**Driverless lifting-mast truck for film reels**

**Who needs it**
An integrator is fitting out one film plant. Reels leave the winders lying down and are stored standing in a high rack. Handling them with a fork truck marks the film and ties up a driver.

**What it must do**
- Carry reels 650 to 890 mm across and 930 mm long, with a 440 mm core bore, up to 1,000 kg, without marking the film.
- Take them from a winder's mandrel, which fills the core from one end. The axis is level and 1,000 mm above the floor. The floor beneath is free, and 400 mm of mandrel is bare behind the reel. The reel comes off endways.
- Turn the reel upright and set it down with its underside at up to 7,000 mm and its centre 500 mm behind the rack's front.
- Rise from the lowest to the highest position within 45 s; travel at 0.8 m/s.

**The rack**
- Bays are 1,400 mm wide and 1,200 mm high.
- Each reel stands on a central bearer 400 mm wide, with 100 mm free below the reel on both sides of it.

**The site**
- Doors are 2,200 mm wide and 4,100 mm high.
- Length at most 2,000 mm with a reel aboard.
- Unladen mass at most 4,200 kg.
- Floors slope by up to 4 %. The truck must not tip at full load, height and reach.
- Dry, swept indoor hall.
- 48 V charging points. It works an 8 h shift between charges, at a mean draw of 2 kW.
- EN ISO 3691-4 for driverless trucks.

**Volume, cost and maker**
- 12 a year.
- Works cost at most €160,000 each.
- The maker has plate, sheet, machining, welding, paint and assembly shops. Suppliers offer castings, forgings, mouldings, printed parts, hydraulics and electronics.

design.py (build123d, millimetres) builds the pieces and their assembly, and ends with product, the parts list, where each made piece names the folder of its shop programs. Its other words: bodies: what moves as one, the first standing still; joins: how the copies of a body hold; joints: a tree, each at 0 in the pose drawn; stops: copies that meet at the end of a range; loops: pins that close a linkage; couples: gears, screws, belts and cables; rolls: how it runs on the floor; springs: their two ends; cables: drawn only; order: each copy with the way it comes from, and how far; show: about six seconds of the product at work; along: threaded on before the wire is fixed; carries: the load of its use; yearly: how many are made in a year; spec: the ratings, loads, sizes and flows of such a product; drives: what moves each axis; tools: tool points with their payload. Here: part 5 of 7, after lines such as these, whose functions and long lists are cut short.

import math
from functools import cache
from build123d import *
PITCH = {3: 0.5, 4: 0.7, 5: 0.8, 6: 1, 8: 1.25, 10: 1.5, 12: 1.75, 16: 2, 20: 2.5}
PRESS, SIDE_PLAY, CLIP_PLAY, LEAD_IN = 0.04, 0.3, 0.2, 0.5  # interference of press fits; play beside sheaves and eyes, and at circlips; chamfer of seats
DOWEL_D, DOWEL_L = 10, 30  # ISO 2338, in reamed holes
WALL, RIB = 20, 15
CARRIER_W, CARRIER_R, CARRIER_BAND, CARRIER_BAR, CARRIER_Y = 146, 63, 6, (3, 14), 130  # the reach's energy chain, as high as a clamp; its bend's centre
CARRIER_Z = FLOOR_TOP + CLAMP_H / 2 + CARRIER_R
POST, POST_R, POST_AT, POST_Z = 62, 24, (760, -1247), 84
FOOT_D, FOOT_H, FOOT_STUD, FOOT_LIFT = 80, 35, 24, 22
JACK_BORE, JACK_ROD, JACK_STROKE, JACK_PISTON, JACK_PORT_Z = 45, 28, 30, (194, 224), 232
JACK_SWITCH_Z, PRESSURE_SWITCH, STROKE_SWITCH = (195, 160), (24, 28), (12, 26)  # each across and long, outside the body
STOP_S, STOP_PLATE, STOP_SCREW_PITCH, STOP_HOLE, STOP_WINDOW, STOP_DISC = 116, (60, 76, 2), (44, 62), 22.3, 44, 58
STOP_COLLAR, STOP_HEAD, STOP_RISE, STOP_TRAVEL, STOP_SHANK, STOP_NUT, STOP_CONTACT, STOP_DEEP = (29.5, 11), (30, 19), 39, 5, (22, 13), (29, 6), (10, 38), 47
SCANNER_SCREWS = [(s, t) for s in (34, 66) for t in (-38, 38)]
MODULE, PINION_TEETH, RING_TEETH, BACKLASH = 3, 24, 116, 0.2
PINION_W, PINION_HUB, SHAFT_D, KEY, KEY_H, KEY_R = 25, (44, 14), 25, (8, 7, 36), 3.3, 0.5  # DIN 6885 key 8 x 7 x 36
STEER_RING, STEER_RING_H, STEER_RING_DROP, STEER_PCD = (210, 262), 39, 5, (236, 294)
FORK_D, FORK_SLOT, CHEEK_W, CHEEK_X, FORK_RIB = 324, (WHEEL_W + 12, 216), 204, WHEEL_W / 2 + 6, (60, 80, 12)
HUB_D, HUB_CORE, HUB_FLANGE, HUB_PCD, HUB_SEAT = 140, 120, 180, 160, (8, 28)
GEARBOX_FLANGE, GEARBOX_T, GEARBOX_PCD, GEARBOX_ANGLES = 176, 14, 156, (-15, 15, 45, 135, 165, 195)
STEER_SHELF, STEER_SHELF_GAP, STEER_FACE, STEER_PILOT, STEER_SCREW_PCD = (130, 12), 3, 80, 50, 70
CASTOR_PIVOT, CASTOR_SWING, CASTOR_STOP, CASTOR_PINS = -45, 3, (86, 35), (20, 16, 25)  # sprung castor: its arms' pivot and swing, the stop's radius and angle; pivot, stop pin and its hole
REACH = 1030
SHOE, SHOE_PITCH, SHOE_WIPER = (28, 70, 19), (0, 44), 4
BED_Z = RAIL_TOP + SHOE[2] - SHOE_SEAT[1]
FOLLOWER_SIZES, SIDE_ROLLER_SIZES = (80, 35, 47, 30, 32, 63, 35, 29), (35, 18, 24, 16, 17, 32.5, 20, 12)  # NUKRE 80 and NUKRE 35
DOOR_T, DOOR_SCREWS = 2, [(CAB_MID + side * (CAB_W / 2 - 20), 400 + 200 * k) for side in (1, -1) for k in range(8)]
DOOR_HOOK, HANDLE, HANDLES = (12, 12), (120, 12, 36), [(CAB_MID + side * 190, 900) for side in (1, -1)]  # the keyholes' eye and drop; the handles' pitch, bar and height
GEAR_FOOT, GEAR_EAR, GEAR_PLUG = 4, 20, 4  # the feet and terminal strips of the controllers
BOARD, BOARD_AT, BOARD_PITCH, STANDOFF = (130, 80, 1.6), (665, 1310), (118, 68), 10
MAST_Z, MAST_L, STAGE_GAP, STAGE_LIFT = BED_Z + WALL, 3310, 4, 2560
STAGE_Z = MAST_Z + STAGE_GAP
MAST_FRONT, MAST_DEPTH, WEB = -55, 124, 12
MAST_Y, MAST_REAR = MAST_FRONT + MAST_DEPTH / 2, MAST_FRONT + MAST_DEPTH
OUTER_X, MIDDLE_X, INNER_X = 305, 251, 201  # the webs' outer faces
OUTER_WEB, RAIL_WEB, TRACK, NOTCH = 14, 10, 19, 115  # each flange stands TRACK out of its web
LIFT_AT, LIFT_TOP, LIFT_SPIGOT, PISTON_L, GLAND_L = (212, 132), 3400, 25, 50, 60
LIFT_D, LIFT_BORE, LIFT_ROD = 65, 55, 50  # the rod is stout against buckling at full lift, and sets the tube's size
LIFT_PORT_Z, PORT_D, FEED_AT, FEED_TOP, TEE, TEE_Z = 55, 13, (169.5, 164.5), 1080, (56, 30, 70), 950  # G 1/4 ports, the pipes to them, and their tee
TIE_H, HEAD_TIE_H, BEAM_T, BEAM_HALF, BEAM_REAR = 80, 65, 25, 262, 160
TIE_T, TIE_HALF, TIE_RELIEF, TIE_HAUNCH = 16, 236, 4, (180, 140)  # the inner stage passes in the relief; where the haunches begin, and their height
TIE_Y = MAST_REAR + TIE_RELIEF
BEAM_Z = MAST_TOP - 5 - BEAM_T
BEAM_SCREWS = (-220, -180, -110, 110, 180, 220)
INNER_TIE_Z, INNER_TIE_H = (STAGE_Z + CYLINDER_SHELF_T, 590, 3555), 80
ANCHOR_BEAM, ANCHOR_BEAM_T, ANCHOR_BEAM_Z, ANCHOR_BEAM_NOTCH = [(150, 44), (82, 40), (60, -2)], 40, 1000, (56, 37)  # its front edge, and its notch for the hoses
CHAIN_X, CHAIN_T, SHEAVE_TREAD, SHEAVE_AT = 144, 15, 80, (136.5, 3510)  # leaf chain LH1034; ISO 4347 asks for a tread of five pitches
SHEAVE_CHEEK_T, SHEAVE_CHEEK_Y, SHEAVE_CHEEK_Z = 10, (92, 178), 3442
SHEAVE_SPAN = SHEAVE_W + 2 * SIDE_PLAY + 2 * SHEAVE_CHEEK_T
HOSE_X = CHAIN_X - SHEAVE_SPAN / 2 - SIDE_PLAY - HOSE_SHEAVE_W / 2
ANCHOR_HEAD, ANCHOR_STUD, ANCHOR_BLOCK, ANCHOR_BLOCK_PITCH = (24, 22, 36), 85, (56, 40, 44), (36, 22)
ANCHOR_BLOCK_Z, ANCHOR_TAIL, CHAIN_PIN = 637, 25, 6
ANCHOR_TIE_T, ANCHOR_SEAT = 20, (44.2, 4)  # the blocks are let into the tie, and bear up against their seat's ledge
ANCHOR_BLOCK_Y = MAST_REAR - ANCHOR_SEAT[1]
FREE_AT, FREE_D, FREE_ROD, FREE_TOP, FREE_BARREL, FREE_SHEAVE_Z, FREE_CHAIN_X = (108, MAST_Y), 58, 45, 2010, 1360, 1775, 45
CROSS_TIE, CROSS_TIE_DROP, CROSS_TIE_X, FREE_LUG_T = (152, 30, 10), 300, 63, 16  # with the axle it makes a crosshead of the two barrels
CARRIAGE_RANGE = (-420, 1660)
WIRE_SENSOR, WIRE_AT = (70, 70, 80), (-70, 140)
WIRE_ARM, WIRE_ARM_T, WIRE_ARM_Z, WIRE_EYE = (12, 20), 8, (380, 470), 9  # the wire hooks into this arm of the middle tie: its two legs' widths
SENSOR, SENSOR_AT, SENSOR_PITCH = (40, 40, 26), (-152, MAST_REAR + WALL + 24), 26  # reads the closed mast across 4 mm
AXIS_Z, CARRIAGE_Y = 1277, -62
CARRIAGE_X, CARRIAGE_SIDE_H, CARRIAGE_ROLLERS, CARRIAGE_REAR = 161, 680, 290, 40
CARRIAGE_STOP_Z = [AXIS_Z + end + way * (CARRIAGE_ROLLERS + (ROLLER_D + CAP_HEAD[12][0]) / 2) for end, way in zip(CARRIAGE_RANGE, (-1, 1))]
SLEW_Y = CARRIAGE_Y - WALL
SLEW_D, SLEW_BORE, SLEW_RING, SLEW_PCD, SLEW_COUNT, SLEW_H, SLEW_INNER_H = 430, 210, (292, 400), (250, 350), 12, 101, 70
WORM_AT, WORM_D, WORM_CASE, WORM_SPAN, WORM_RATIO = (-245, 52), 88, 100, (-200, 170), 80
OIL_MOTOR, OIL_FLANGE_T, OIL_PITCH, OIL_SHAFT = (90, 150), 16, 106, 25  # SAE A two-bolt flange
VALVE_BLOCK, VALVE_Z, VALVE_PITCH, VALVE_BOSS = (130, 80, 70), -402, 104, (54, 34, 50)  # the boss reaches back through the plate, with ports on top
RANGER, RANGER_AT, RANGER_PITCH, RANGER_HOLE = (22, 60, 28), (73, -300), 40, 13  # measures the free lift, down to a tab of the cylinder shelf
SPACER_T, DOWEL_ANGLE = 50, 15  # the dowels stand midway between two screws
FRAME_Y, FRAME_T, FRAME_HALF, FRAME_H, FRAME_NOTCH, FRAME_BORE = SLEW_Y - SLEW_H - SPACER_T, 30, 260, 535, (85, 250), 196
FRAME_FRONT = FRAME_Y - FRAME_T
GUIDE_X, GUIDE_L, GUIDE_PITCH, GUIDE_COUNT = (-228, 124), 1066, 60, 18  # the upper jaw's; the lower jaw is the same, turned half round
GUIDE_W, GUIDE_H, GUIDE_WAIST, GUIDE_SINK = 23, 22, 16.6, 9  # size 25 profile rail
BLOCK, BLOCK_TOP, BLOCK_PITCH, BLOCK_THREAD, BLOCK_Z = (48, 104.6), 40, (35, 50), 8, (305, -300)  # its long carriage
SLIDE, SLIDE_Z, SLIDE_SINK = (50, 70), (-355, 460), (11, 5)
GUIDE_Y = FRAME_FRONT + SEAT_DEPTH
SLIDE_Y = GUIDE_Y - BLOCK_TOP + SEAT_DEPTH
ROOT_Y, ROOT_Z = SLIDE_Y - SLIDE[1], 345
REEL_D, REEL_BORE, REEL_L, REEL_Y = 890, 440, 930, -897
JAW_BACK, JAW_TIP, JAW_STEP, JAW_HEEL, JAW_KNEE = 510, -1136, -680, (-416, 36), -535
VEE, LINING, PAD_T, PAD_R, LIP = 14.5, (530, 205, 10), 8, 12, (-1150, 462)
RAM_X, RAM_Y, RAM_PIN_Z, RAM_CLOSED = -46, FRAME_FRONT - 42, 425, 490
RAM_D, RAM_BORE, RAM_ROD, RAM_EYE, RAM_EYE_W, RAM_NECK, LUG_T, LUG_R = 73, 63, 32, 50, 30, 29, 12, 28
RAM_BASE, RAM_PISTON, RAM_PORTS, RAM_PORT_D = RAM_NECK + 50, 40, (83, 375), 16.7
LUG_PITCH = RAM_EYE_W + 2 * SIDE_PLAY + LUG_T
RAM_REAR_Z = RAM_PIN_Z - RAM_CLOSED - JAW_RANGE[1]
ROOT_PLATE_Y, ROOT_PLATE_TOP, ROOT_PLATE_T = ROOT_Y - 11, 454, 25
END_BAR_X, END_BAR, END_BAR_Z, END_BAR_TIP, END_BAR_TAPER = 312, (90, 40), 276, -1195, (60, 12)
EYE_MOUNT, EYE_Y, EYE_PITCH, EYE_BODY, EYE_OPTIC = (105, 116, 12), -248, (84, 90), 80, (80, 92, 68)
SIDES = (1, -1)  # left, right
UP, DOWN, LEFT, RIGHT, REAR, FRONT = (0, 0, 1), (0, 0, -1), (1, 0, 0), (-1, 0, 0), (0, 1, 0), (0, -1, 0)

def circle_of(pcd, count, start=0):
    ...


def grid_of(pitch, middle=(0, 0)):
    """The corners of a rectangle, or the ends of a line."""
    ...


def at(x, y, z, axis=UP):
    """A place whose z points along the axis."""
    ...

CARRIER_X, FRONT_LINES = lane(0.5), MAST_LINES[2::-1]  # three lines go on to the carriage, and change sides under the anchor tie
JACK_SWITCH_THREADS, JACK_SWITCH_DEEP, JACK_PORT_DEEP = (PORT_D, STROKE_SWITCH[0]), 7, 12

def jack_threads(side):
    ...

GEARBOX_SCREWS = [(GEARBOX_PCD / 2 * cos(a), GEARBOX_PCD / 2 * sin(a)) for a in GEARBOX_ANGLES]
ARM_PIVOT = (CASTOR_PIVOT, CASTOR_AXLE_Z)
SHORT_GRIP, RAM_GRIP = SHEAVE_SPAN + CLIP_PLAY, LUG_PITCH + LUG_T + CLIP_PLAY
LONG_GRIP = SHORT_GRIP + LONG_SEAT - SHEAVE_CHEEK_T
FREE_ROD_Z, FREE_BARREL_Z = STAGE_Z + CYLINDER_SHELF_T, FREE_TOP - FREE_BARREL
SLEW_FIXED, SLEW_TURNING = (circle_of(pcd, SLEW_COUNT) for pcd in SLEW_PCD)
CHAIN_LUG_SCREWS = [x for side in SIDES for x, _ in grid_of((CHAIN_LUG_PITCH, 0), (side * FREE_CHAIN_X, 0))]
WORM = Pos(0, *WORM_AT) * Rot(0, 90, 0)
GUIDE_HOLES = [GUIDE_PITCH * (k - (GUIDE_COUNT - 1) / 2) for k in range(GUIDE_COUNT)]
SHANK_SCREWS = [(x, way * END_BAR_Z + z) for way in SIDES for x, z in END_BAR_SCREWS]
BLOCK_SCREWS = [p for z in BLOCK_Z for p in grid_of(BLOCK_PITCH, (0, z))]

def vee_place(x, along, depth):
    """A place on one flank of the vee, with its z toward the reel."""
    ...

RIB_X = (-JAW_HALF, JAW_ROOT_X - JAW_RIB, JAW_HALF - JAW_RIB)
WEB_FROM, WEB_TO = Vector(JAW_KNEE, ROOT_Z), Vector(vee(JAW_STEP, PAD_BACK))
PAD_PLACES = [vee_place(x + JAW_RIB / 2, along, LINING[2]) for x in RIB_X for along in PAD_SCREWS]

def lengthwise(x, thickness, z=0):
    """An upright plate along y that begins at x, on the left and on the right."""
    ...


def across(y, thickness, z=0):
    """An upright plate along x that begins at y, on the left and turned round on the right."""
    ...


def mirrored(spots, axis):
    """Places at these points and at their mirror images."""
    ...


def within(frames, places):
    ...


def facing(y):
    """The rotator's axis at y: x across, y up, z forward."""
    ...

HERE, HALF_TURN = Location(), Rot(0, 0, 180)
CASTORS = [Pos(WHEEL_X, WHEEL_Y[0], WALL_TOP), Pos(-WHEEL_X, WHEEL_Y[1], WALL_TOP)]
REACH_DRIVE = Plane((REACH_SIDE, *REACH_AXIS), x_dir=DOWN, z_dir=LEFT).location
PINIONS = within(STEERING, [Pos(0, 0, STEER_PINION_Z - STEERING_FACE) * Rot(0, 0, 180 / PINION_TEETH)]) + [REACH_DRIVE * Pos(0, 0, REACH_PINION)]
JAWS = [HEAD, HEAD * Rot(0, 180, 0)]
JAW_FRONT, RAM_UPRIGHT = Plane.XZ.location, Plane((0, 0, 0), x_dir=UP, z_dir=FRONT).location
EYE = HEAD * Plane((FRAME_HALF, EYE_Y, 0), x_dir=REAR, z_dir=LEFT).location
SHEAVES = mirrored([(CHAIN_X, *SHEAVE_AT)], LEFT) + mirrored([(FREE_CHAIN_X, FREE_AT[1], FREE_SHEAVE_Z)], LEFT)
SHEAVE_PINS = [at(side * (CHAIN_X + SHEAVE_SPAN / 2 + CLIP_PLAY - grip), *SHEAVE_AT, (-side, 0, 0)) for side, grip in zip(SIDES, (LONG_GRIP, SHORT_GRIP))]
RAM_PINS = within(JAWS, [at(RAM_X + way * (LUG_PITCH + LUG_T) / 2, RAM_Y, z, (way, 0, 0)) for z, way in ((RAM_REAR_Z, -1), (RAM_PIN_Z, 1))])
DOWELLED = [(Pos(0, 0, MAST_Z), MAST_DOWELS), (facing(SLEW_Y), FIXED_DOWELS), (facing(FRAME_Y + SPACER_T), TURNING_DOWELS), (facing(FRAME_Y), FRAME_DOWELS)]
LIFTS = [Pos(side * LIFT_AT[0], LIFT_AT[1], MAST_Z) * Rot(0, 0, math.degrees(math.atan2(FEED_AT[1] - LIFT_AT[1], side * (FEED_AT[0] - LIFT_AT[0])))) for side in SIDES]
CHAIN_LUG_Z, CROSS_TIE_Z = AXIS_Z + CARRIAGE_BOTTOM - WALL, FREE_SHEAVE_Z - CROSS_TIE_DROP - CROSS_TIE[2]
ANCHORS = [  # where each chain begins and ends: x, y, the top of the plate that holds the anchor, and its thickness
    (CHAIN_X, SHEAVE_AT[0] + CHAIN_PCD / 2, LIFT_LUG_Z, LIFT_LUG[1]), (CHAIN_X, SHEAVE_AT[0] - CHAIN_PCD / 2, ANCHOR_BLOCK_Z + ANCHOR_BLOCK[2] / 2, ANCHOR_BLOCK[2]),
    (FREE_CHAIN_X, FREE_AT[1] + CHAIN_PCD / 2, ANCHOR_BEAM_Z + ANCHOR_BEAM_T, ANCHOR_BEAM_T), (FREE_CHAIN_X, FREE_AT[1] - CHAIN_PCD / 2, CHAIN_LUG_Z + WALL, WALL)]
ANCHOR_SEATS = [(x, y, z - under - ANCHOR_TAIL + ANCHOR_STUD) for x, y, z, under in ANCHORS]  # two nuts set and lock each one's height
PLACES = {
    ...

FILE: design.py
    "Wire arm": lengthwise(WIRE_AT[0] - WIRE_ARM_T / 2, WIRE_ARM_T)[:1],
    "Head tie": [across(TIE_Y, TIE_T, BEAM_Z)[0] * HALF_TURN],
    "Head beam": [Pos(0, 0, BEAM_Z)],
    "Head beam screw": [at(x, TIE_Y + TIE_T / 2, BEAM_Z + BEAM_T) for x in BEAM_SCREWS],
    "Sheave cheek": [lengthwise(x, SHEAVE_CHEEK_T)[k] for k in (0, 1) for x in (CHAIN_X - SHEAVE_SPAN / 2, CHAIN_X + SHEAVE_SPAN / 2 - SHEAVE_CHEEK_T)],
    "Sheave": SHEAVES,
    "Sheave bush": SHEAVES,
    "Hose sheave": [at(HOSE_X, *SHEAVE_AT, LEFT)],
    "Free hose sheave": [at(0, FREE_AT[1], FREE_SHEAVE_Z, LEFT)],
    "Long sheave pin": SHEAVE_PINS[:1],
    "Short sheave pin": SHEAVE_PINS[1:],
    "Lift cylinder barrel": LIFTS,
    "Lift cylinder rod": mirrored([(*LIFT_AT, BEAM_Z)], UP),
    "Rod nut": mirrored([(*LIFT_AT, BEAM_Z + BEAM_T)], UP),
    "Feed elbow": within(LIFTS, [Pos(0, 0, LIFT_PORT_Z)]),
    "Feed pipe": [Pos(0, FEED_AT[1]), Pos(0, FEED_AT[1]) * HALF_TURN],
    "Feed tee": [Pos(0, FEED_AT[1], TEE_Z)],
    "Carriage stop": mirrored([(INNER_X - RAIL_WEB, MAST_Y, z) for z in CARRIAGE_STOP_Z], RIGHT),
    "Inner tie": [across(MAST_REAR - WEB, WEB, z)[0] for z in INNER_TIE_Z[::2]],
    "Anchor tie": across(MAST_REAR - ANCHOR_TIE_T, ANCHOR_TIE_T, INNER_TIE_Z[1])[:1],
    "Cylinder shelf": [Pos(0, 0, STAGE_Z)],
    "Anchor beam": [Pos(0, 0, ANCHOR_BEAM_Z)],
    "Anchor block": [Pos(side * CHAIN_X, ANCHOR_BLOCK_Y, ANCHOR_BLOCK_Z) for side in SIDES],
    "Anchor block screw": mirrored([(x, ANCHOR_BLOCK_Y + ANCHOR_BLOCK[1], z) for x, z in grid_of(ANCHOR_BLOCK_PITCH, (CHAIN_X, ANCHOR_BLOCK_Z))], REAR),
    "Chain anchor": [Pos(side * x, y, z) for x, y, z in ANCHOR_SEATS for side in SIDES],
    "Anchor nut": [at(side * x, y, z - under, DOWN) for x, y, z, under in ANCHORS for side in SIDES],
    "Anchor lock nut": [Pos(side * x, y, z) for x, y, z, _ in ANCHORS for side in SIDES],
    "Free-lift rod": [Pos(*FREE_AT, FREE_ROD_Z), Pos(-FREE_AT[0], FREE_AT[1], FREE_ROD_Z) * HALF_TURN],
    "Free-lift barrel": [Pos(*FREE_AT, FREE_BARREL_Z), Pos(-FREE_AT[0], FREE_AT[1], FREE_BARREL_Z) * HALF_TURN],
    "Free-lift screw": mirrored([(*FREE_AT, STAGE_Z)], DOWN),
    "Free-lift axle": [at(0, FREE_AT[1], FREE_SHEAVE_Z, LEFT)],
    "Cross tie": [Pos(0, FREE_AT[1], CROSS_TIE_Z)],
    "Cross tie screw": mirrored([(CROSS_TIE_X, FREE_AT[1], CROSS_TIE_Z)], DOWN),
    "Link pipe": [Pos(0, FREE_AT[1])],
    "Height encoder": [Pos(*WIRE_AT, MAST_Z)],
    "Height encoder screw": [Pos(*p, MAST_Z + GEAR_FOOT) for p in grid_of((WIRE_SENSOR[0] + GEAR_EAR, 0), WIRE_AT)],
    "Mast sensor": [Pos(*SENSOR_AT, MAST_Z)],
    "Mast sensor screw": [Pos(*p, MAST_Z + SENSOR[2]) for p in grid_of((SENSOR_PITCH, 0), SENSOR_AT)],
    "Carriage plate": [facing(CARRIAGE_Y)],
    "Carriage side": lengthwise(CARRIAGE_X - WALL, WALL, AXIS_Z),
    "Carriage chain lug": [Pos(side * FREE_CHAIN_X, CARRIAGE_Y, CHAIN_LUG_Z) for side in SIDES],
    "Chain lug screw": [at(x, CARRIAGE_Y - WALL / 2, CHAIN_LUG_Z, DOWN) for x in CHAIN_LUG_SCREWS],
    "Slewing housing": [facing(SLEW_Y)],
    "Slewing ring": [facing(SLEW_Y)],
    "Worm case": [facing(SLEW_Y)],
    "Worm": [facing(SLEW_Y) * WORM],
    "Slewing drive screw": [facing(SLEW_Y) * Pos(*p, SLEW_INNER_H) for p in SLEW_FIXED],
    "Rotator motor": [facing(SLEW_Y)],
    "Rotator motor shaft": [facing(SLEW_Y) * WORM],
    "Rotator motor screw": [facing(SLEW_Y) * WORM * Pos(*p, WORM_SPAN[1] + OIL_FLANGE_T) for p in grid_of((0, OIL_PITCH))],
    "Carriage valve block": [facing(SLEW_Y) * Pos(0, VALVE_Z)],
    "Valve block screw": [facing(SLEW_Y) * Pos(*p, VALVE_BLOCK[2]) for p in grid_of((VALVE_PITCH, 0), (0, VALVE_Z))],
    "Distance sensor": [facing(CARRIAGE_Y) * Pos(RANGER_AT)],
    "Distance sensor screw": [facing(SLEW_Y) * Pos(p) for p in grid_of((0, RANGER_PITCH), RANGER_AT)],
    "Spacer ring": [facing(FRAME_Y + SPACER_T)],
    "Clamp frame": [facing(FRAME_Y)],
    "Clamp frame screw": [facing(FRAME_FRONT) * Pos(p) for p in SLEW_TURNING],
    "Frame lug": within(JAWS, [Plane((RAM_X + k * LUG_PITCH / 2, FRAME_FRONT, RAM_REAR_Z), x_dir=FRONT, z_dir=LEFT).location for k in SIDES]),
    "Scanner mount": [EYE],
    "Head scanner": [EYE * Pos(0, 0, EYE_MOUNT[2])],
    "Head scanner screw": [EYE * at(*p, 0, DOWN) for p in grid_of(EYE_PITCH)],
    "End bar": [lengthwise(END_BAR_X, END_BAR[1], AXIS_Z + way * END_BAR_Z)[0] for way in SIDES],
    "End bar shank": [facing(FRAME_Y + END_BAR[1]) * Pos(0, way * END_BAR_Z) for way in SIDES],
    "End bar screw": [facing(FRAME_FRONT) * Pos(p) for p in SHANK_SCREWS],
    "Guide rail": within(JAWS, [Pos(x, GUIDE_Y) * JAW_FRONT for x in GUIDE_X]),
    "Guide block": within(JAWS, [Pos(x, GUIDE_Y, z) * JAW_FRONT for x in GUIDE_X for z in BLOCK_Z]),
    "Guide rail screw": within(JAWS, [at(x, GUIDE_Y - GUIDE_H + GUIDE_SINK, z, FRONT) for x in GUIDE_X for z in GUIDE_HOLES]),
    "Slide bar": within(JAWS, [Pos(x, SLIDE_Y) * JAW_FRONT for x in GUIDE_X]),
    "Slide bar screw": within(JAWS, [at(x + u, ROOT_Y + SLIDE_SINK[1], z, FRONT) for x in GUIDE_X for u, z in BLOCK_SCREWS]),
    "Jaw skin": JAWS,
    "Jaw rib": within(JAWS, [Plane.YZ.offset(x).location for x in RIB_X[:2]]),
    "Short jaw rib": within(JAWS, [Plane.YZ.offset(RIB_X[2]).location]),
    "Jaw root": within(JAWS, [Pos(0, ROOT_PLATE_Y) * JAW_FRONT]),
    "Jaw web": within(JAWS, [Pos(0, JAW_KNEE, ROOT_Z) * Rot(-math.degrees(math.atan2(WEB_TO.Y - ROOT_Z, JAW_KNEE - JAW_STEP)), 0, 0)]),

    "Jaw lug": within(JAWS, [Plane((RAM_X + k * LUG_PITCH / 2, ROOT_PLATE_Y, RAM_PIN_Z), x_dir=REAR, z_dir=LEFT).location for k in SIDES]),
    "Jaw pad": JAWS,
    "Jaw pad screw": within(JAWS, PAD_PLACES),
    "Lining": within(JAWS, [vee_place(0, way * (LINING[1] / 2 + 4), LINING[2]) for way in SIDES]),
    "Clamp cylinder barrel": within(JAWS, [Pos(RAM_X, RAM_Y, RAM_REAR_Z) * RAM_UPRIGHT]),
    "Clamp cylinder rod": within(JAWS, [Pos(RAM_X, RAM_Y, RAM_PIN_Z - RAM_CLOSED) * RAM_UPRIGHT]),
    "Clamp pin": RAM_PINS,
    "Circlip": [pin * at(0, 0, -grip, DOWN) for pin, grip in zip(SHEAVE_PINS + RAM_PINS, (LONG_GRIP, SHORT_GRIP, *[RAM_GRIP] * 4))] + within(PINIONS, [Pos(0, 0, PINION_W + CLIP_PLAY)]),
    "Dowel": [face * Pos(*p, -DOWEL_L / 2) for face, spots in DOWELLED for p in spots],
    "Reel": [at(END_BAR_X - 1, REEL_Y, AXIS_Z, RIGHT)],
}

DARK, RED, SILVER = "#303030 paint", "#e01820 paint", "#b9bdc2 paint"
S355, S235, C45, CRMO, AL6061 = "structural steel S355", "mild steel S235", "steel C45", "alloy steel 42CrMo4", "aluminium 6061-T6"
STOP_BUTTON = "emergency stop button 22 mm, 30 mm head, twist release, 2 NC"
STEERING_RING = "four-point slewing ring 210 x 354, sealed, 116 outer teeth of module 3"
WHEEL_DRIVE = "wheel drive: servo motor 48 V 2 kW 3000 rpm with brake and encoder, planetary hub gearbox 40:1"
DRIVE_WHEEL = "polyurethane drive wheel 250 x 100 on a steel rim, 2300 kg"
STEERING_MOTOR = "servo gearmotor 48 V 400 W, right-angle planetary 60:1, brake and absolute encoder"
CASTOR = "heavy swivel castor 200 x 80, polyurethane on cast iron, 1800 kg"
SPRUNG_CASTOR = "spring-loaded swivel castor 200 x 80, polyurethane on cast iron, 1800 kg, 10 mm of travel, two springs 6 x 45 of free length 122 and 32 N/mm"
FOLLOWER = "full-complement cam follower NUKRE 80, sealed, with eccentric collar, stud M30 x 1.5"
SIDE_ROLLER = "full-complement cam follower NUKRE 35, sealed, with eccentric collar, stud M16 x 1.5"
THICK_WASHER = "thick washer DIN 7349 8.4 x 21 x 4"
REACH_GEARMOTOR = "servo gearmotor 48 V 750 W, planetary 64:1, brake and absolute encoder"
MAST_ROLLER = "mast roller bearing 40 x 77.7 x 23, full complement, sealed, with a plain bore"
LIFT_CYLINDER = "hydraulic lift cylinder 50 x 2560, plunger type, with a chain lug, solid nitrided rod, hose-burst valve, 180 bar"
FREE_CYLINDER = "hydraulic free-lift cylinder 45 x 1040, fed through its rod, with a boss reamed 25 H7, a tapped lug and a hose-burst valve, 180 bar"
SLEWING_DRIVE = "slewing drive 430, self-locking worm gearbox 80:1, with absolute encoder"
OIL_MOTOR_NAME = "hydraulic orbital motor 80 cm3, SAE A flange, 25 mm keyed shaft"
CLAMP_CYLINDER = "hydraulic cylinder 63/32 x 260, eye ends for 25 mm pins, with pilot check valve, port relief and position transducer, 180 bar"
JACK = "hydraulic stabiliser cylinder 45/28 x 30 with two side lugs, spring return, a G 1/4 port and two switch ports, 180 bar"
BSP_PITCH = 1.337  # the pitch of G 1/4 and G 3/8


def made(folder, material, finish):
    return {"folder": folder, "material": material, "finish": finish}


def bought(name, material, finish, grams, threads=None):
    return {"bought": name, "material": material, "finish": finish, "grams": grams} | ({"threads": threads} if threads else {})


def fastener(name):
    return {"bought": name, "finish": "zinc steel"}


def male(size, start, end, pitch=None):
    return {"male": True, "d": size, "pitch": pitch or PITCH[size], "from": list(start), "to": list(end)}


def female(size, start, end, pitch=None):
    return male(size, start, end, pitch) | {"male": False}


def tapped(size, depth, spots, z=0, pitch=None):
    """A bought unit's tapped holes, from its face at z down by the depth."""
    return [female(size, (*p, z), (*p, z - depth), pitch) for p in spots]


def stud_thread(sizes):
    thread, thread_length, length = sizes[3:6]
    return male(thread, (0, 0, thread_length - length), (0, 0, -length), 1.5)


DEVICE_THREAD = male(22, (0, 0, -STOP_SHANK[1]), (0, 0, -0.5), 1.5)
JACK_SOCKETS = [female(size, (0, POST / 2, z), (0, POST / 2 - JACK_SWITCH_DEEP, z), pitch) for size, z, pitch in zip(JACK_SWITCH_THREADS, JACK_SWITCH_Z, (BSP_PITCH, 1))]
JACK_SOCKETS += [female(PORT_D, (0, POST / 2, JACK_PORT_Z), (0, POST / 2 - JACK_PORT_DEEP, JACK_PORT_Z), BSP_PITCH)]

PIECES = {
    "Left inner wall": made("left_inner_wall", S355, DARK),
    "Right inner wall": made("right_inner_wall", S355, DARK),
    "Side wall": made("side_wall", S355, DARK),
    "Left nose plate": made("left_nose_plate", S355, DARK),
    "Right nose plate": made("right_nose_plate", S355, DARK),
    "Nose bevel": made("nose_bevel", S355, DARK),
    "Front corner plate": made("front_corner_plate", S355, DARK),
    "Rear corner plate": made("rear_corner_plate", S355, DARK),
    "Tail plate": made("tail_plate", S355, DARK),
    "Tail skid": made("tail_skid", S355, DARK),
    "Bulkhead": made("bulkhead", S355, DARK),
    "Belly plate": made("belly_plate", S355, DARK),
    "Harness bush": bought("cable bush for a 64 mm hole", "rubber", "black rubber", 14),
    "Corner bush": bought("strain relief bush for a 24 mm hole and up to five cables", "rubber", "black rubber", 4),
    "Floor plate": made("floor_plate", S355, DARK),
    "Carrier guide": made("carrier_guide", S355, DARK),
    "Cable carrier": bought("energy chain 146 x 30, bend radius 63, 780 long", "PA6-GF30", "black plastic", 1100),
    "Loop clamp": bought("end bracket of the energy chain, with a split clamp for eight lines 16 apart", "PP", "black plastic", 70),
    "Loop clamp screw": fastener("ISO4762 M5x40"),
    "Top plate": made("top_plate", S355, DARK),
    "Steering ledge": made("steering_ledge", S355, DARK),
    "Steering shelf": made("steering_shelf", S355, DARK),
    "Steering shelf screw": fastener("ISO4762 M10x30"),
    "Left deck": made("left_deck", S355, DARK),
    "Right deck": made("right_deck", S355, DARK),
    "Hood shelf": made("hood_shelf", S355, DARK),
    "Plinth": made("plinth", S235, DARK),
    "Ballast plate": made("ballast_plate", S235, DARK),
    "Ballast washer": bought("thick washer DIN 7349 13 x 30 x 6", "steel", "zinc steel", 27),
    "Ballast screw": fastener("ISO4762 M12x200"),
    "Charging contacts": bought("charging contact plate, 2 poles, 60 V 150 A", "PA6", "black plastic", 1100),
    "Charging contact screw": fastener("ISO4762 M8x40"),
    "Left leg cover": made("left_leg_cover", S235, RED),
    "Right leg cover": made("right_leg_cover", S235, RED),
    "Leg lid": made("leg_lid", S235, DARK),
    "Cover screw": fastener("ISO7380 M6x12"),
    "Left skirt": made("left_skirt", S235, RED),
    "Right skirt": made("right_skirt", S235, RED),
    "Left hatch": made("left_hatch", S235, RED),
    "Right hatch": made("right_hatch", S235, RED),
    "Skirt screw": fastener("ISO7380 M8x16"),
    "Corner screw": fastener("ISO7380 M6x16"),
    "Left jack body": bought(JACK, "steel", DARK, 6200, [female(12, *ends) for ends in jack_threads(1)] + JACK_SOCKETS),
    "Right jack body": bought(JACK, "steel", DARK, 6200, [female(12, *ends) for ends in jack_threads(-1)] + JACK_SOCKETS),
    "Jack rod": bought(JACK, "steel", "chrome", 990, tapped(16, -FOOT_STUD - 4, [(0, 0)], FOOT_LIFT + FOOT_H)),
    "Jack pressure switch": bought("pressure switch G 1/4, set to 8 bar, proof to 250 bar, 24 V", "steel", "zinc steel", 80, [male(PORT_D, (0, 0, 0), (0, 0, 1 - JACK_SWITCH_DEEP), BSP_PITCH)]),
    "Jack stroke switch": bought("pressure-proof inductive switch M12 x 1, 24 V", "steel", "stainless steel", 30, [male(12, (0, 0, 0), (0, 0, 1 - JACK_SWITCH_DEEP), 1)]),
    "Jack valve": bought("solenoid-released check valve G 1/4, leak-free, shut without current, 250 bar, 24 V 20 W", "steel", "zinc steel", 380,
                         [male(PORT_D, (0, 0, 0), (0, 0, 2 - JACK_PORT_DEEP), BSP_PITCH)]),
    "Jack cap": made("jack_cap", S355, DARK),
    "Jack screw": fastener("ISO10642 M12x40"),
    "Jack foot": bought("swivel foot M16 x 24, steel base 80", "zinc steel", "zinc steel", 560, [male(16, (0, 0, 0), (0, 0, FOOT_STUD))]),
    "Nose bar": made("nose_bar", AL6061, "anodised aluminium"),
    "Nose bar bolt": fastener("ISO4017 M12x35"),
    "Nose bar screw": fastener("ISO4762 M10x40"),
    "Nose screw": fastener("ISO7380 M6x12"),
    "Hood": made("hood", "PA12", SILVER),
    "Hood insert": {"bought": "INSERT M5x8"},
    "Hood screw": fastener("ISO4762 M5x12"),
    "Terminal strip": bought("spring terminal strip, 18 poles, 1.5 mm2", "PA6", "grey plastic", 25),
    "Terminal strip screw": fastener("ISO4762 M3x8"),
    "Lens": made("lens", "acrylic", "#8a8a86 plastic"),
    "Indicator lamp": bought("LED lamp module, amber, 24 V 1 W", "PC", "white plastic", 6),
    "Stop plate": made("stop_plate", "stainless steel 304", "stainless steel"),
    "Stop plate screw": {"bought": "TAPPING 2.9x13"},
    "Stop disc": bought("yellow backing disc for a 22 mm stop button", "PC", "yellow plastic", 3),
    "Stop button body": bought(STOP_BUTTON, "PA6", "yellow plastic", 14, [DEVICE_THREAD]),
    "Stop button head": bought(STOP_BUTTON, "PA6", "red plastic", 9),
    "Stop button nut": bought(STOP_BUTTON, "PA6", "grey plastic", 4, tapped(22, STOP_NUT[1], [(0, 0)], -STOP_PLATE[2], 1.5)),
    "Stop button contacts": bought(STOP_BUTTON, "PA6", "grey plastic", 28),
    "Floor scanner": bought("safety laser scanner, 275 degrees, two OSSD outputs and Ethernet, 24 V 4 W", "aluminium", "black plastic", 670, tapped(5, 10, SCANNER_SCREWS)),
    "Floor scanner screw": fastener("ISO4762 M5x12"),
    "Scanner guard": made("scanner_guard", "aluminium 5052-H32", "anodised aluminium"),
    "Guard screw": fastener("ISO7380 M6x20"),
    "Steering ring inner": bought(STEERING_RING, "bearing steel", "steel", 5200),
    "Steering ring outer": bought(STEERING_RING, "bearing steel", "steel", 12000, tapped(10, -22, circle_of(STEER_PCD[1], 8, 22.5))),
    "Steering ring screw": fastener("ISO4762 M10x40"),
    "Fork plate": made("fork_plate", S355, DARK),
    "Fork cheek": made("fork_cheek", S355, DARK),
    "Fork rib": made("fork_rib", S355, DARK),
    "Fork screw": fastener("ISO4762 M10x30"),
    "Drive motor": bought(WHEEL_DRIVE, "aluminium", "black paint", 9500),
    "Drive rotor": bought(WHEEL_DRIVE, "steel", "steel", 3300),
    "Hub gearbox": bought(WHEEL_DRIVE, "steel", "black paint", 7700, tapped(8, GEARBOX_T, GEARBOX_SCREWS, CHEEK_X)),
    "Wheel hub": bought(WHEEL_DRIVE, "steel", "black paint", 6100, tapped(8, HUB_SEAT[0] - HUB_SEAT[1], circle_of(HUB_PCD, 8), HUB_SEAT[0])),
    "Gearbox screw": fastener("ISO4762 M8x30"),
    "Wheel rim": bought(DRIVE_WHEEL, "steel", "black paint", 10800),
    "Wheel tread": bought(DRIVE_WHEEL, "polyurethane", "black plastic", 1750),
    "Wheel screw": fastener("ISO4762 M8x65"),
    "Steering motor": bought(STEERING_MOTOR, "aluminium", "black paint", 5600, tapped(6, 14, circle_of(STEER_SCREW_PCD, 4, 45))),
    "Steering shaft": bought(STEERING_MOTOR, "steel", "steel", 480),
    "Steering motor screw": fastener("ISO4762 M6x20"),
    "Pinion": made("pinion", C45, "blackened steel"),
    "Castor plate": bought(CASTOR, "steel", "zinc steel", 5200),
    "Castor fork": bought(CASTOR, "steel", "zinc steel", 5000),
    "Castor centre": bought(CASTOR, "cast iron", "grey paint", 7000),
    "Castor tread": bought(CASTOR, "polyurethane", "black plastic", 850),
    "Sprung castor plate": bought(SPRUNG_CASTOR, "steel", "zinc steel", 5200),
    "Sprung castor fork": bought(SPRUNG_CASTOR, "steel", "zinc steel", 6000),
    "Sprung castor arm": bought(SPRUNG_CASTOR, "steel", "zinc steel", 3000),
    "Castor spring": bought(SPRUNG_CASTOR, "spring steel", "blackened spring steel", 240),
    "Sprung castor centre": bought(SPRUNG_CASTOR, "cast iron", "grey paint", 7000),
    "Sprung castor tread": bought(SPRUNG_CASTOR, "polyurethane", "black plastic", 850),
    "Castor screw": fastener("ISO4762 M12x25"),
    "Rail packer": made("rail_packer", S355, "steel"),
    "Reach rail": made("reach_rail", C45, "steel"),
    "Rail washer": bought("hardened washer EN 14399-6 17 x 30 x 4", "steel", "zinc steel", 15),
    "Rail bolt": fastener("ISO4017 M16x50"),
    "Rack": made("rack", C45, "steel"),
    "Rack washer": bought(THICK_WASHER, "steel", "zinc steel", 9),
    "Rack screw": fastener("ISO4762 M8x40"),
    "Reach stop": made("reach_stop", S355, DARK),
    "Reach stop screw": fastener("ISO10642 M8x45"),
    "Buffer": bought("rubber buffer 40 x 34 with an M8 stud", "rubber", "black rubber", 70, [male(8, (0, 0, 0), (0, 0, -16))]),
    "Bed": made("bed", S355, DARK),
    "Reach side": made("reach_side", S355, DARK),
    "Reach tie": made("reach_tie", S355, DARK),
    "Reach web": made("reach_web", S355, DARK),
    "Reach web screw": fastener("ISO7380 M8x12"),
    "Carrier beam": made("carrier_beam", S355, DARK),
    "Roller shoe": bought("recirculating roller shoe 19 x 28 x 70 with wipers, 60 kN", "bearing steel", "steel", 210, tapped(6, 12, grid_of(SHOE_PITCH), SHOE[2])),
    "Shoe screw": fastener("ISO10642 M6x30"),
    "Roller lug": made("roller_lug", S355, DARK),
    "Side roller stud": bought(SIDE_ROLLER, "bearing steel", "steel", 95, [stud_thread(SIDE_ROLLER_SIZES)]),
    "Side roller ring": bought(SIDE_ROLLER, "bearing steel", "steel", 85),
    "Side roller nut": fastener("ISO4035 M16x1.5"),
    "Follower stud": bought(FOLLOWER, "bearing steel", "steel", 780, [stud_thread(FOLLOWER_SIZES)]),
    "Follower ring": bought(FOLLOWER, "bearing steel", "steel", 990),
    "Follower washer": bought("spacer ring 36 x 60 x 12", "steel", "zinc steel", 170),
    "Follower nut": bought("thin nut ISO 8675 M30 x 1.5", "steel", "zinc steel", 130, [female(30, (0, 0, 0), (0, 0, 15), 1.5)]),
    "Reach motor": bought(REACH_GEARMOTOR, "aluminium", RED, 9800),
    "Reach shaft": bought(REACH_GEARMOTOR, "steel", "steel", 470),
    "Reach motor screw": fastener("ISO4762 M8x30"),
    "Left cabinet": made("left_cabinet", S235, DARK),
    "Right cabinet": made("right_cabinet", S235, DARK),
    "Cabinet roof": made("cabinet_roof", S235, DARK),
    "Cabinet floor": made("cabinet_floor", S235, DARK),
    "Cabinet floor screw": fastener("ISO10642 M10x35"),
    "Cable duct": made("cable_duct", "PA12", "black plastic"),
    "Door nut": fastener("CLINCH M6"),
    "Panel nut": fastener("CLINCH M6"),
    "Niche nut": fastener("CLINCH M6"),
    "Control door": made("control_door", S235, DARK),
    "Door": made("door", S235, DARK),
    "Door screw": fastener("ISO7380 M6x10"),
    "Door handle": bought("bow handle 120 x 12, tapped M6", "aluminium", "black paint", 55, tapped(6, -12, grid_of((0, HANDLE[0])))),
    "Door handle screw": fastener("ISO7380 M6x12"),
    "Control panel": made("control_panel", S235, DARK),
    "Panel screw": fastener("ISO7380 M6x10"),
    "Key switch": bought("key switch 22 mm, off and on, 24 V", "PA6", "black plastic", 70, [DEVICE_THREAD]),
    "Mode selector": bought("selector switch 22 mm, automatic and manual, 2 NO", "PA6", "black plastic", 45, [DEVICE_THREAD]),
    "Reset button": bought("lit push button 22 mm, 1 NO, 24 V", "PA6", "blue plastic", 40, [DEVICE_THREAD]),
    "Pendant socket": bought("panel socket 22 mm, 8 poles, for a pendant with enabling switch", "PA6", "black plastic", 35, [DEVICE_THREAD]),
    "Sounder": bought("panel sounder 22 mm, 24 V 1 W, 90 dB", "PA6", "black plastic", 30, [DEVICE_THREAD]),
    "Device nut": bought("ring nut M22 x 1.5", "PA6", "grey plastic", 4, tapped(22, STOP_NUT[1], [(0, 0)], -DOOR_T, 1.5)),
    "Niche panel": made("niche_panel", S235, DARK),
    "Niche screw": fastener("ISO7380 M6x10"),
    "Left gusset strap": made("left_gusset_strap", S235, DARK),
    "Right gusset strap": made("right_gusset_strap", S235, DARK),
    "Gusset plate": made("gusset_plate", S235, DARK),
    "Gusset foot": made("gusset_foot", S235, DARK),
    "Stay strap": made("stay_strap", S235, DARK),
    "Stay plate": made("stay_plate", S235, DARK),
    "Gusset screw": fastener("ISO7380 M10x25"),
    "Gusset nut": fastener("ISO7040 M10"),
    "Gusset foot screw": fastener("ISO7380 M10x20"),
    "Light strip": bought("LED status light bar 546 mm, 24 V 8 W", "PC", "white plastic", 420),
    "Control backplate": made("control_backplate", S235, "zinc steel"),
    "Pump backplate": made("pump_backplate", S235, "zinc steel"),
    "Backplate boss": made("backplate_boss", S235, "zinc steel"),
    "Backplate screw": fastener("ISO7380 M8x16"),
    "Battery runner": made("battery_runner", "acetal (POM)", "black plastic"),
    "Runner screw": fastener("ISO10642 M6x16"),
    "Battery": bought("LiFePO4 battery pack 48 V 230 Ah with protection board, 200 A fuse and thermistors", "steel", "blue paint", 92000),
    "Battery screw": fastener("ISO4762 M8x12"),
    "Battery bar": made("battery_bar", S235, "zinc steel"),
    "Battery bar screw": fastener("ISO4762 M6x25"),
    "Servo drive": bought("servo drive 48 V 120 A peak, safe torque off, brake output", "aluminium", "grey paint", 1500),
    "Navigation computer": bought("navigation computer with radio and four Ethernet ports, 24 V 40 W", "aluminium", "black paint", 1900),
    "Safety controller": bought("safety controller, two channels, 24 V 10 W", "PC", "yellow plastic", 800),
    "Valve relay": bought("safety relay, two channels, force-guided contacts 24 V 6 A", "PC", "yellow plastic", 200),
    "Mast terminals": bought("terminal block for the mast's hybrid cable, with an RJ45 socket", "PA6", "grey plastic", 90),
    "Converter": bought("DC-DC converter 48 V to 24 V 15 A", "aluminium", "aluminium", 900),
    "Converter fuse": bought("fuse 80 V 15 A in its holder", "PA6", "black plastic", 50),
    "Main fuse": bought("fuse 80 V 200 A in its holder", "PA6", "black plastic", 200),
    "Isolator": bought("battery isolator switch 80 V 300 A with a shaft and a lockable handle", "PA6", "red plastic", 950),
    "Contactor": bought("contactor 80 V 300 A, 24 V coil", "PA6", "black plastic", 800),
    "Pump controller": bought("pump motor controller 48 V 250 A with a proportional valve output", "aluminium", "grey paint", 2800),
    "Valve manifold": bought("hydraulic manifold with five 24 V seat valves and a pressure-compensated proportional lowering valve of 0 to 24 l/min, all shut without current, "
                             "load holding, a lift pressure sensor, a pressure reducer at 14 bar and relief at 180 bar", "aluminium", "aluminium", 9200),
    "Controller screw": fastener("ISO4762 M5x10"),
    "Power unit": bought("hydraulic power unit 48 V 6 kW, gear pump 24 l/min, filter and 24 l tank", "steel", "grey paint", 65000),
    "Power unit screw": fastener("ISO4762 M8x20"),
    "Standoff": bought("hexagon standoff M3 x 10, male and female", "brass", "brass", 2, [male(3, (0, 0, 0), (0, 0, -6))] + tapped(3, 7, [(0, 0)], STANDOFF)),
    "Distribution board": made("distribution_board", "FR4", "green plastic"),
    "Board screw": fastener("ISO4762 M3x6"),
    "Outer web": made("outer_web", S355, DARK),
    "Outer flange": made("outer_flange", S355, DARK),
    "Mirrored outer flange": made("mirrored_outer_flange", S355, DARK),
    "Middle web": made("middle_web", S355, DARK),
    "Middle flange": made("middle_flange", S355, DARK),
    "Mirrored middle flange": made("mirrored_middle_flange", S355, DARK),
    "Inner web": made("inner_web", S355, DARK),
    "Inner flange": made("inner_flange", S355, DARK),
    "Rail stiffener": made("rail_stiffener", S355, DARK),
    "Keeper strip": made("keeper_strip", S355, DARK),
    "Keeper": made("keeper", S355, DARK),
    "Keeper pad": made("keeper_pad", "phosphor bronze", "bronze"),
    "Keeper pad screw": fastener("ISO4762 M4x16"),
    "Keeper washer": bought(THICK_WASHER, "steel", "zinc steel", 9),
    "Keeper screw": fastener("ISO4762 M8x45"),
    "Long stub": made("long_stub", S355, DARK),
    "Short stub": made("short_stub", S355, DARK),
    "Roller inner ring": bought(MAST_ROLLER, "bearing steel", "blackened steel", 240),
    "Roller outer ring": bought(MAST_ROLLER, "bearing steel", "blackened steel", 380),
    "Thrust shim": bought("shim ring DIN 988 20 x 28 x 0.5", "steel", "steel", 1.2),
    "Thrust pad": made("thrust_pad", "phosphor bronze", "bronze"),
    "Yoke": made("yoke", S355, DARK),
    "Yoke web": made("yoke_web", S355, DARK),
    "Box side": made("box_side", S355, DARK),
    "Box back": made("box_back", S355, DARK),
    "Box yoke": made("box_yoke", S355, DARK),
    "Mast washer": bought("hardened washer EN 14399-6 17 x 30 x 4", "steel", "zinc steel", 15),
    "Mast screw": fastener("ISO4762 M16x40"),
    "Hose clamp": bought("split clamp for three hoses and a cable, 16 apart", "PP", "black plastic", 38),
    "Front hose clamp": bought("split clamp for two hoses and a cable, 16 apart", "PP", "black plastic", 32),
    "Hose clamp screw": fastener("ISO4762 M5x40"),
    "Cylinder bracket": made("cylinder_bracket", S355, DARK),
    "Bracket web": made("bracket_web", S355, DARK),
    "Middle tie": made("middle_tie", S355, DARK),
    "Wire arm": made("wire_arm", S355, DARK),
    "Head tie": made("head_tie", S355, DARK),
    "Head beam": made("head_beam", S355, DARK),
    "Head beam screw": fastener("ISO10642 M8x45"),
    "Sheave cheek": made("sheave_cheek", S355, DARK),
    "Sheave": made("sheave", C45, "blackened steel"),
    "Sheave bush": bought("wrapped bush ISO 3547 25 x 28 x 30, PTFE lined", "bronze", "bronze", 30),
    "Hose sheave": made("hose_sheave", "acetal (POM)", "black plastic"),
    "Free hose sheave": made("free_hose_sheave", "acetal (POM)", "black plastic"),
    "Long sheave pin": made("long_sheave_pin", CRMO, "blackened steel"),
    "Short sheave pin": made("short_sheave_pin", CRMO, "blackened steel"),
    "Lift cylinder barrel": bought(LIFT_CYLINDER, "steel", DARK, 26100, [female(PORT_D, (LIFT_D / 2, 0, LIFT_PORT_Z), (LIFT_BORE / 2 - 4, 0, LIFT_PORT_Z), BSP_PITCH)]),
    "Lift cylinder rod": bought(LIFT_CYLINDER, "steel", "blackened steel", 45000, [male(20, (0, 0, BEAM_T), (0, 0, BEAM_T + 28))]),
    "Rod nut": fastener("ISO7040 M20"),
    "Feed elbow": bought("swivel elbow G 1/4 with a cutting ring for 12 mm pipe", "steel", DARK, 150, [male(PORT_D, (LIFT_D / 2, 0, 0), (LIFT_BORE / 2 - 4, 0, 0), BSP_PITCH)]),
    "Feed pipe": made("feed_pipe", S235, DARK),
    "Feed tee": bought("junction block with two cutting rings for 12 mm pipe and two hose ports", "steel", DARK, 800),
    "Carriage stop": fastener("ISO4762 M12x10"),
    "Inner tie": made("inner_tie", S355, DARK),
    "Anchor tie": made("anchor_tie", S355, DARK),
    "Cylinder shelf": made("cylinder_shelf", S355, DARK),
    "Anchor beam": made("anchor_beam", S355, DARK),
    "Anchor block": made("anchor_block", S355, DARK),
    "Anchor block screw": fastener("ISO4762 M10x55"),
    "Chain anchor": bought("chain anchor M16 for leaf chain LH1034", "steel", "blackened steel", 270, [male(16, (0, 0, 0), (0, 0, -ANCHOR_STUD))]),
    "Anchor nut": fastener("ISO4032 M16"),
    "Anchor lock nut": fastener("ISO4035 M16"),
    "Free-lift rod": bought(FREE_CYLINDER, "steel", DARK, 9900, tapped(12, -26, [(0, 0)])),
    "Free-lift barrel": bought(FREE_CYLINDER, "steel", DARK, 8700, tapped(10, -FREE_LUG_T, [(CROSS_TIE_X - FREE_AT[0], 0)], FREE_SHEAVE_Z - CROSS_TIE_DROP - FREE_BARREL_Z)),
    "Free-lift screw": fastener("ISO10642 M12x45"),
    "Free-lift axle": made("free_lift_axle", CRMO, "blackened steel"),
    "Cross tie": made("cross_tie", S355, DARK),
    "Cross tie screw": fastener("ISO4762 M10x25"),
    "Link pipe": made("link_pipe", S235, DARK),
    "Height encoder": bought("draw-wire absolute encoder 3 m, 24 V", "aluminium", "black paint", 1400),
    "Height encoder screw": fastener("ISO4762 M5x12"),
    "Mast sensor": bought("inductive proximity sensor 40 x 40, 24 V", "PA6", "black plastic", 90),
    "Mast sensor screw": fastener("ISO4762 M4x35"),
    "Carriage plate": made("carriage_plate", S355, RED),
    "Carriage side": made("carriage_side", S355, DARK),
    "Carriage chain lug": made("carriage_chain_lug", S355, DARK),
    "Chain lug screw": fastener("ISO4762 M10x35"),
    "Slewing housing": bought(SLEWING_DRIVE, "cast iron", DARK, 32000),
    "Slewing ring": bought(SLEWING_DRIVE, "steel", DARK, 39000, tapped(12, 36, SLEW_TURNING, SLEW_H)),
    "Worm case": bought(SLEWING_DRIVE, "cast iron", RED, 8000, [female(12, (WORM_SPAN[1], WORM_AT[0] + y, WORM_AT[1]), (WORM_SPAN[1] - 24, WORM_AT[0] + y, WORM_AT[1])) for _, y in grid_of((0, OIL_PITCH))]),
    "Worm": bought(SLEWING_DRIVE, "steel", "steel", 8500),
    "Slewing drive screw": fastener("ISO4762 M16x90"),
    "Rotator motor": bought(OIL_MOTOR_NAME, "cast iron", DARK, 5000),
    "Rotator motor shaft": bought(OIL_MOTOR_NAME, "steel", "steel", 1300),
    "Rotator motor screw": fastener("ISO4762 M12x35"),
    "Carriage valve block": bought("valve block with three 24 V valves, shut without current, a pressure reducer for each jaw, pressure sensor and fieldbus node", "aluminium", "black paint", 2900),
    "Valve block screw": fastener("ISO4762 M8x85"),
    "Distance sensor": bought("laser distance sensor 0.05 to 3 m, 24 V 2 W", "zinc", "black paint", 90, tapped(4, 8, grid_of((0, RANGER_PITCH)))),
    "Distance sensor screw": fastener("ISO4762 M4x25"),
    "Spacer ring": made("spacer_ring", S355, DARK),
    "Clamp frame": made("clamp_frame", S355, DARK),
    "Clamp frame screw": fastener("ISO10642 M12x110"),
    "Frame lug": made("frame_lug", S355, DARK),
    "Scanner mount": made("scanner_mount", S355, DARK),
    "Head scanner": bought("laser scanner for load and rack detection, Ethernet, 24 V 7 W", "aluminium", "black plastic", 1150, tapped(5, -12, grid_of(EYE_PITCH))),
    "Head scanner screw": fastener("ISO4762 M5x20"),
    "End bar": made("end_bar", S355, DARK),
    "End bar shank": made("end_bar_shank", S355, DARK),
    "End bar screw": fastener("ISO10642 M12x65"),
    "Guide rail": bought("profile rail 25, 1066 long", "bearing steel", "ground steel", 3400),
    "Guide block": bought("long ball carriage for profile rail 25, 32.75 kN", "bearing steel", "ground steel", 690, tapped(6, BLOCK_THREAD, grid_of(BLOCK_PITCH), BLOCK_TOP)),
    "Guide rail screw": fastener("ISO4762 M6x25"),
    "Slide bar": made("slide_bar", S355, RED),
    "Slide bar screw": fastener("ISO4762 M6x70"),
    "Jaw skin": made("jaw_skin", S355, RED),
    "Jaw rib": made("jaw_rib", S355, RED),
    "Short jaw rib": made("short_jaw_rib", S355, RED),
    "Jaw root": made("jaw_root", S355, RED),
    "Jaw web": made("jaw_web", S355, RED),
    "Jaw lug": made("jaw_lug", S355, RED),
    "Jaw pad": made("jaw_pad", S235, "#58585a paint"),
    "Jaw pad screw": fastener("ISO10642 M6x16"),
    "Lining": made("lining", "rubber NR", "black rubber"),
    "Clamp cylinder barrel": bought(CLAMP_CYLINDER, "steel", DARK, 7400, tapped(RAM_PORT_D, 12, [(x, 0) for x in RAM_PORTS], RAM_D / 2 + 10, BSP_PITCH)),
    "Clamp cylinder rod": bought(CLAMP_CYLINDER, "steel", "chrome", 3700),
    "Clamp pin": made("clamp_pin", CRMO, "blackened steel"),
    "Circlip": bought("shaft circlip DIN 471 25 x 1.2, groove 23.9 x 1.3", "spring steel", "blackened spring steel", 1.9),
    "Dowel": {"bought": "ISO2338 10x30"},
    "Reel": {"bought": "reel of clear film 890 x 930", "material": "PET", "finish": "clear", "grams": 600000, "prop": True},
}


def each(name, *numbers):
    """The copies of a piece: all of them, or those with these numbers."""
    return [f"{name}-{n}" for n in numbers or range(1, len(PLACES[name]) + 1)]


def every(*names):
    return [copy for name in names for copy in each(name)]


def share(k, *names, of=2):
    """The copies on the left (k = 0) or on the right (1); of the clamp, the upper jaw's or the lower jaw's."""
    return [copy for name in names for copy in each(name)[k * len(PLACES[name]) // of:(k + 1) * len(PLACES[name]) // of]]


def on_stubs(*numbers):
    return [copy for name in ("Roller inner ring", "Thrust shim", "Thrust pad") for copy in each(name, *numbers)]


def origin(place):
    return [round(v, 2) for v in place.position]


def axis_of(copy, sense=1):
    name, number = copy.rsplit("-", 1)
    return tuple(round(sense * v, 5) for v in Plane(PLACES[name][int(number) - 1]).z_dir)


# Bodies, joints and drives

PAYLOAD = 1000
HANDS, JAW_NAMES = ("left", "right"), ("upper jaw", "lower jaw")
ROLLER_STAGE = ["reach carriage"] * 2 + ["middle stage"] * 4 + ["inner stage"] * 2 + ["lift carriage"] * 4
SHEAVE_STAGE = ["middle stage"] * 2 + ["free-lift barrels"] * 2
WHEEL_RATIO, STEER_RATIO, PINION_FEED = 40, RING_TEETH / PINION_TEETH, math.pi * MODULE * PINION_TEETH / 360
JACKS, HOSE_SHEAVES = ("Left jack body-1", "Right jack body-1"), ("Hose sheave", "Free hose sheave")
ANCHORAGE = ("Chain anchor", "Anchor nut", "Anchor lock nut")
SPRUNG = every("Sprung castor plate", "Sprung castor fork", "Sprung castor arm", "Castor spring", "Sprung castor centre", "Sprung castor tread")
RIGID = every("Castor plate", "Castor fork", "Castor centre", "Castor tread")

BODIES = {
    "chassis": ["Floor plate-1"],
    "reach carriage": every(
        "Bed", "Reach side", "Reach tie", "Reach web", "Reach web screw", "Carrier beam", "Roller shoe", "Shoe screw", "Roller lug", "Side roller stud", "Side roller nut", "Follower stud",
        "Follower washer", "Follower nut", "Reach motor", "Reach motor screw", "Outer web", "Outer flange", "Mirrored outer flange", "Rail stiffener", "Yoke", "Yoke web",
        "Box side", "Box back", "Box yoke", "Mast washer", "Mast screw", "Cylinder bracket", "Bracket web",
        "Lift cylinder barrel", "Height encoder", "Height encoder screw", "Mast sensor", "Mast sensor screw", "Keeper", "Keeper pad", "Keeper pad screw", "Keeper washer", "Keeper screw",
        "Feed elbow", "Feed pipe", "Feed tee") + share(0, "Long stub", *ANCHORAGE, "Dowel", of=4) + share(1, "Loop clamp", "Loop clamp screw") + each("Hose clamp", 1)
        + each("Hose clamp screw", 1, 2) + on_stubs(1, 2),
    "reach pinion": ["Reach shaft-1", "Pinion-3", "Circlip-9"],
    "carrier bend": ["Cable carrier-1"],
    "middle stage": every(
        "Middle web", "Middle flange", "Mirrored middle flange", "Keeper strip", "Middle tie", "Wire arm", "Head tie", "Head beam", "Head beam screw", "Sheave cheek",
        "Long sheave pin", "Short sheave pin", "Lift cylinder rod", "Rod nut") + each("Long stub", 3, 4, 5, 6) + each("Circlip", 1, 2) + on_stubs(3, 4, 5, 6),
    "inner stage": every(
        "Inner web", "Inner flange", "Carriage stop", "Inner tie", "Anchor tie", "Cylinder shelf", "Anchor beam", "Anchor block", "Anchor block screw", "Front hose clamp", "Free-lift rod",
        "Free-lift screw", "Link pipe") + each("Long stub", 7, 8) + on_stubs(7, 8) + share(1, *ANCHORAGE, of=4) + share(2, *ANCHORAGE, of=4)
        + each("Hose clamp", 2) + each("Hose clamp screw", 3, 4, 5, 6),
    "free-lift barrels": every("Free-lift barrel", "Free-lift axle", "Cross tie", "Cross tie screw"),
    "lift carriage": every(
        "Carriage plate", "Carriage side", "Short stub", "Carriage chain lug", "Chain lug screw", "Slewing housing", "Worm case", "Slewing drive screw", "Rotator motor", "Rotator motor screw",
        "Carriage valve block", "Valve block screw", "Distance sensor", "Distance sensor screw") + on_stubs(9, 10, 11, 12) + share(3, *ANCHORAGE, of=4) + each("Dowel", 3, 4),
    "worm": every("Worm", "Rotator motor shaft"),
    "clamp": every(
        "Slewing ring", "Spacer ring", "Clamp frame", "Clamp frame screw", "Frame lug", "Scanner mount", "Head scanner", "Head scanner screw", "End bar", "End bar shank", "End bar screw",
        "Guide rail", "Guide rail screw") + each("Clamp pin", 1, 3) + each("Circlip", 3, 5) + share(1, "Dowel"),
    "left castor": every("Sprung castor fork", "Castor spring"),
    "left castor arm": each("Sprung castor arm"),
    "left castor wheel": every("Sprung castor centre", "Sprung castor tread"),
    "right castor": each("Castor fork"),
    "right castor wheel": every("Castor centre", "Castor tread"),
}

JOINTS = [
    {"name": "reach", "type": "slide", "on": "chassis", "moves": "reach carriage", "at": [0, MAST_Y, BED_Z], "axis": FRONT, "range": [0, REACH]},
    {"name": "reach pinion", "type": "hinge", "on": "reach carriage", "moves": "reach pinion", "at": origin(REACH_DRIVE), "axis": LEFT},
    # The energy chain's bend is pinned to its two straight runs, and rolls along the trough at half the reach's speed
    {"name": "carrier bend", "type": "slide", "on": "chassis", "moves": "carrier bend", "at": [CARRIER_X, CARRIER_Y, CARRIER_Z], "axis": FRONT, "range": [0, REACH / 2]},
    {"name": "lift", "type": "slide", "on": "reach carriage", "moves": "middle stage", "at": [0, MAST_Y, STAGE_Z], "axis": UP, "range": [0, STAGE_LIFT]},
    {"name": "inner lift", "type": "slide", "on": "middle stage", "moves": "inner stage", "at": [0, MAST_Y, STAGE_Z], "axis": UP, "range": [0, STAGE_LIFT]},
    {"name": "free lift", "type": "slide", "on": "inner stage", "moves": "lift carriage", "at": [0, MAST_Y, AXIS_Z], "axis": UP, "range": CARRIAGE_RANGE},
    {"name": "free-lift stroke", "type": "slide", "on": "inner stage", "moves": "free-lift barrels", "at": [0, FREE_AT[1], FREE_SHEAVE_Z], "axis": UP, "range": [z / 2 for z in CARRIAGE_RANGE]},
    {"name": "rotator", "type": "hinge", "on": "lift carriage", "moves": "clamp", "at": [0, SLEW_Y, AXIS_Z], "axis": REAR, "range": [-90, 90]},
    {"name": "worm", "type": "hinge", "on": "lift carriage", "moves": "worm", "at": origin(facing(SLEW_Y) * WORM), "axis": LEFT},
    *[{"name": f"{hand} castor", "type": "hinge", "on": "chassis", "moves": f"{hand} castor", "at": origin(place), "axis": UP} for hand, place in zip(HANDS, CASTORS)],
    # The left front castor is sprung, so that both driven wheels keep the floor: it bears 2.3 kN as drawn, a quarter of the empty front axle's load, and rises or drops 5 mm.
    {"name": "left castor arm", "type": "hinge", "on": "left castor", "moves": "left castor arm", "at": origin(CASTORS[0] * Pos(0, *ARM_PIVOT)), "axis": LEFT, "range": [-CASTOR_SWING, CASTOR_SWING]},
]
COUPLES = [
    {"follows": "reach pinion", "drive": "reach", "ratio": 1 / PINION_FEED, "between": ["Pinion-3", "Rack-1"]},
    {"follows": "carrier bend", "drive": "reach", "ratio": 0.5, "cable": True},
    {"follows": "inner lift", "drive": "lift", "ratio": 1, "cable": True},  # two leaf chains over the head's sheaves, listed as cables
    {"follows": "free-lift stroke", "drive": "free lift", "ratio": 0.5, "cable": True},  # two leaf chains over the barrels' sheaves, likewise
    {"follows": "worm", "drive": "rotator", "ratio": WORM_RATIO, "between": ["Worm-1", "Slewing ring-1"], "unit": True},
]
LOOPS = []
STOPS_MET = [
    {"joint": "reach", "at": 0, "between": ["Reach side-1", "Buffer-1"]},
    {"joint": "reach", "at": REACH, "between": ["Follower ring-1", "Reach stop-1"]},
    *[{"joint": "lift", "at": z, "between": ["Lift cylinder rod-1", "Lift cylinder barrel-1"]} for z in (0, STAGE_LIFT)],
    *[{"joint": "free lift", "at": z, "between": [f"Roller outer ring-{10 - k}", f"Carriage stop-{k + 1}"]} for k, z in enumerate(CARRIAGE_RANGE)],
    *[{"joint": "left castor arm", "at": way * CASTOR_SWING, "between": ["Sprung castor arm-1", "Sprung castor fork-1"]} for way in SIDES],
]
DRIVES = [
    {"joint": "reach", "by": ["Reach motor-1", "Reach shaft-1"], "rated": 3500, "peak": 7000, "speed": 150, "brake": True},
    {"joint": "lift", "by": ["Lift cylinder barrel-1", "Lift cylinder rod-1"], "rated": 52000, "peak": 58000, "speed": 100, "brake": True},  # the force is that of both cylinders
    {"joint": "free lift", "by": ["Free-lift rod-1", "Free-lift barrel-1"], "rated": 23000, "peak": 26000, "speed": 200, "brake": True},  # both cylinders, halved by the chains
    {"joint": "rotator", "by": ["Rotator motor-1", "Rotator motor shaft-1"], "rated": 3000, "peak": 4500, "speed": 9, "brake": True},
]


def idler(name, on, copies, place, axis=LEFT):
    """A roller or sheave that turns freely."""
    BODIES[name] = copies
    JOINTS.append({"name": name, "type": "hinge", "on": on, "moves": name, "at": origin(place), "axis": axis})
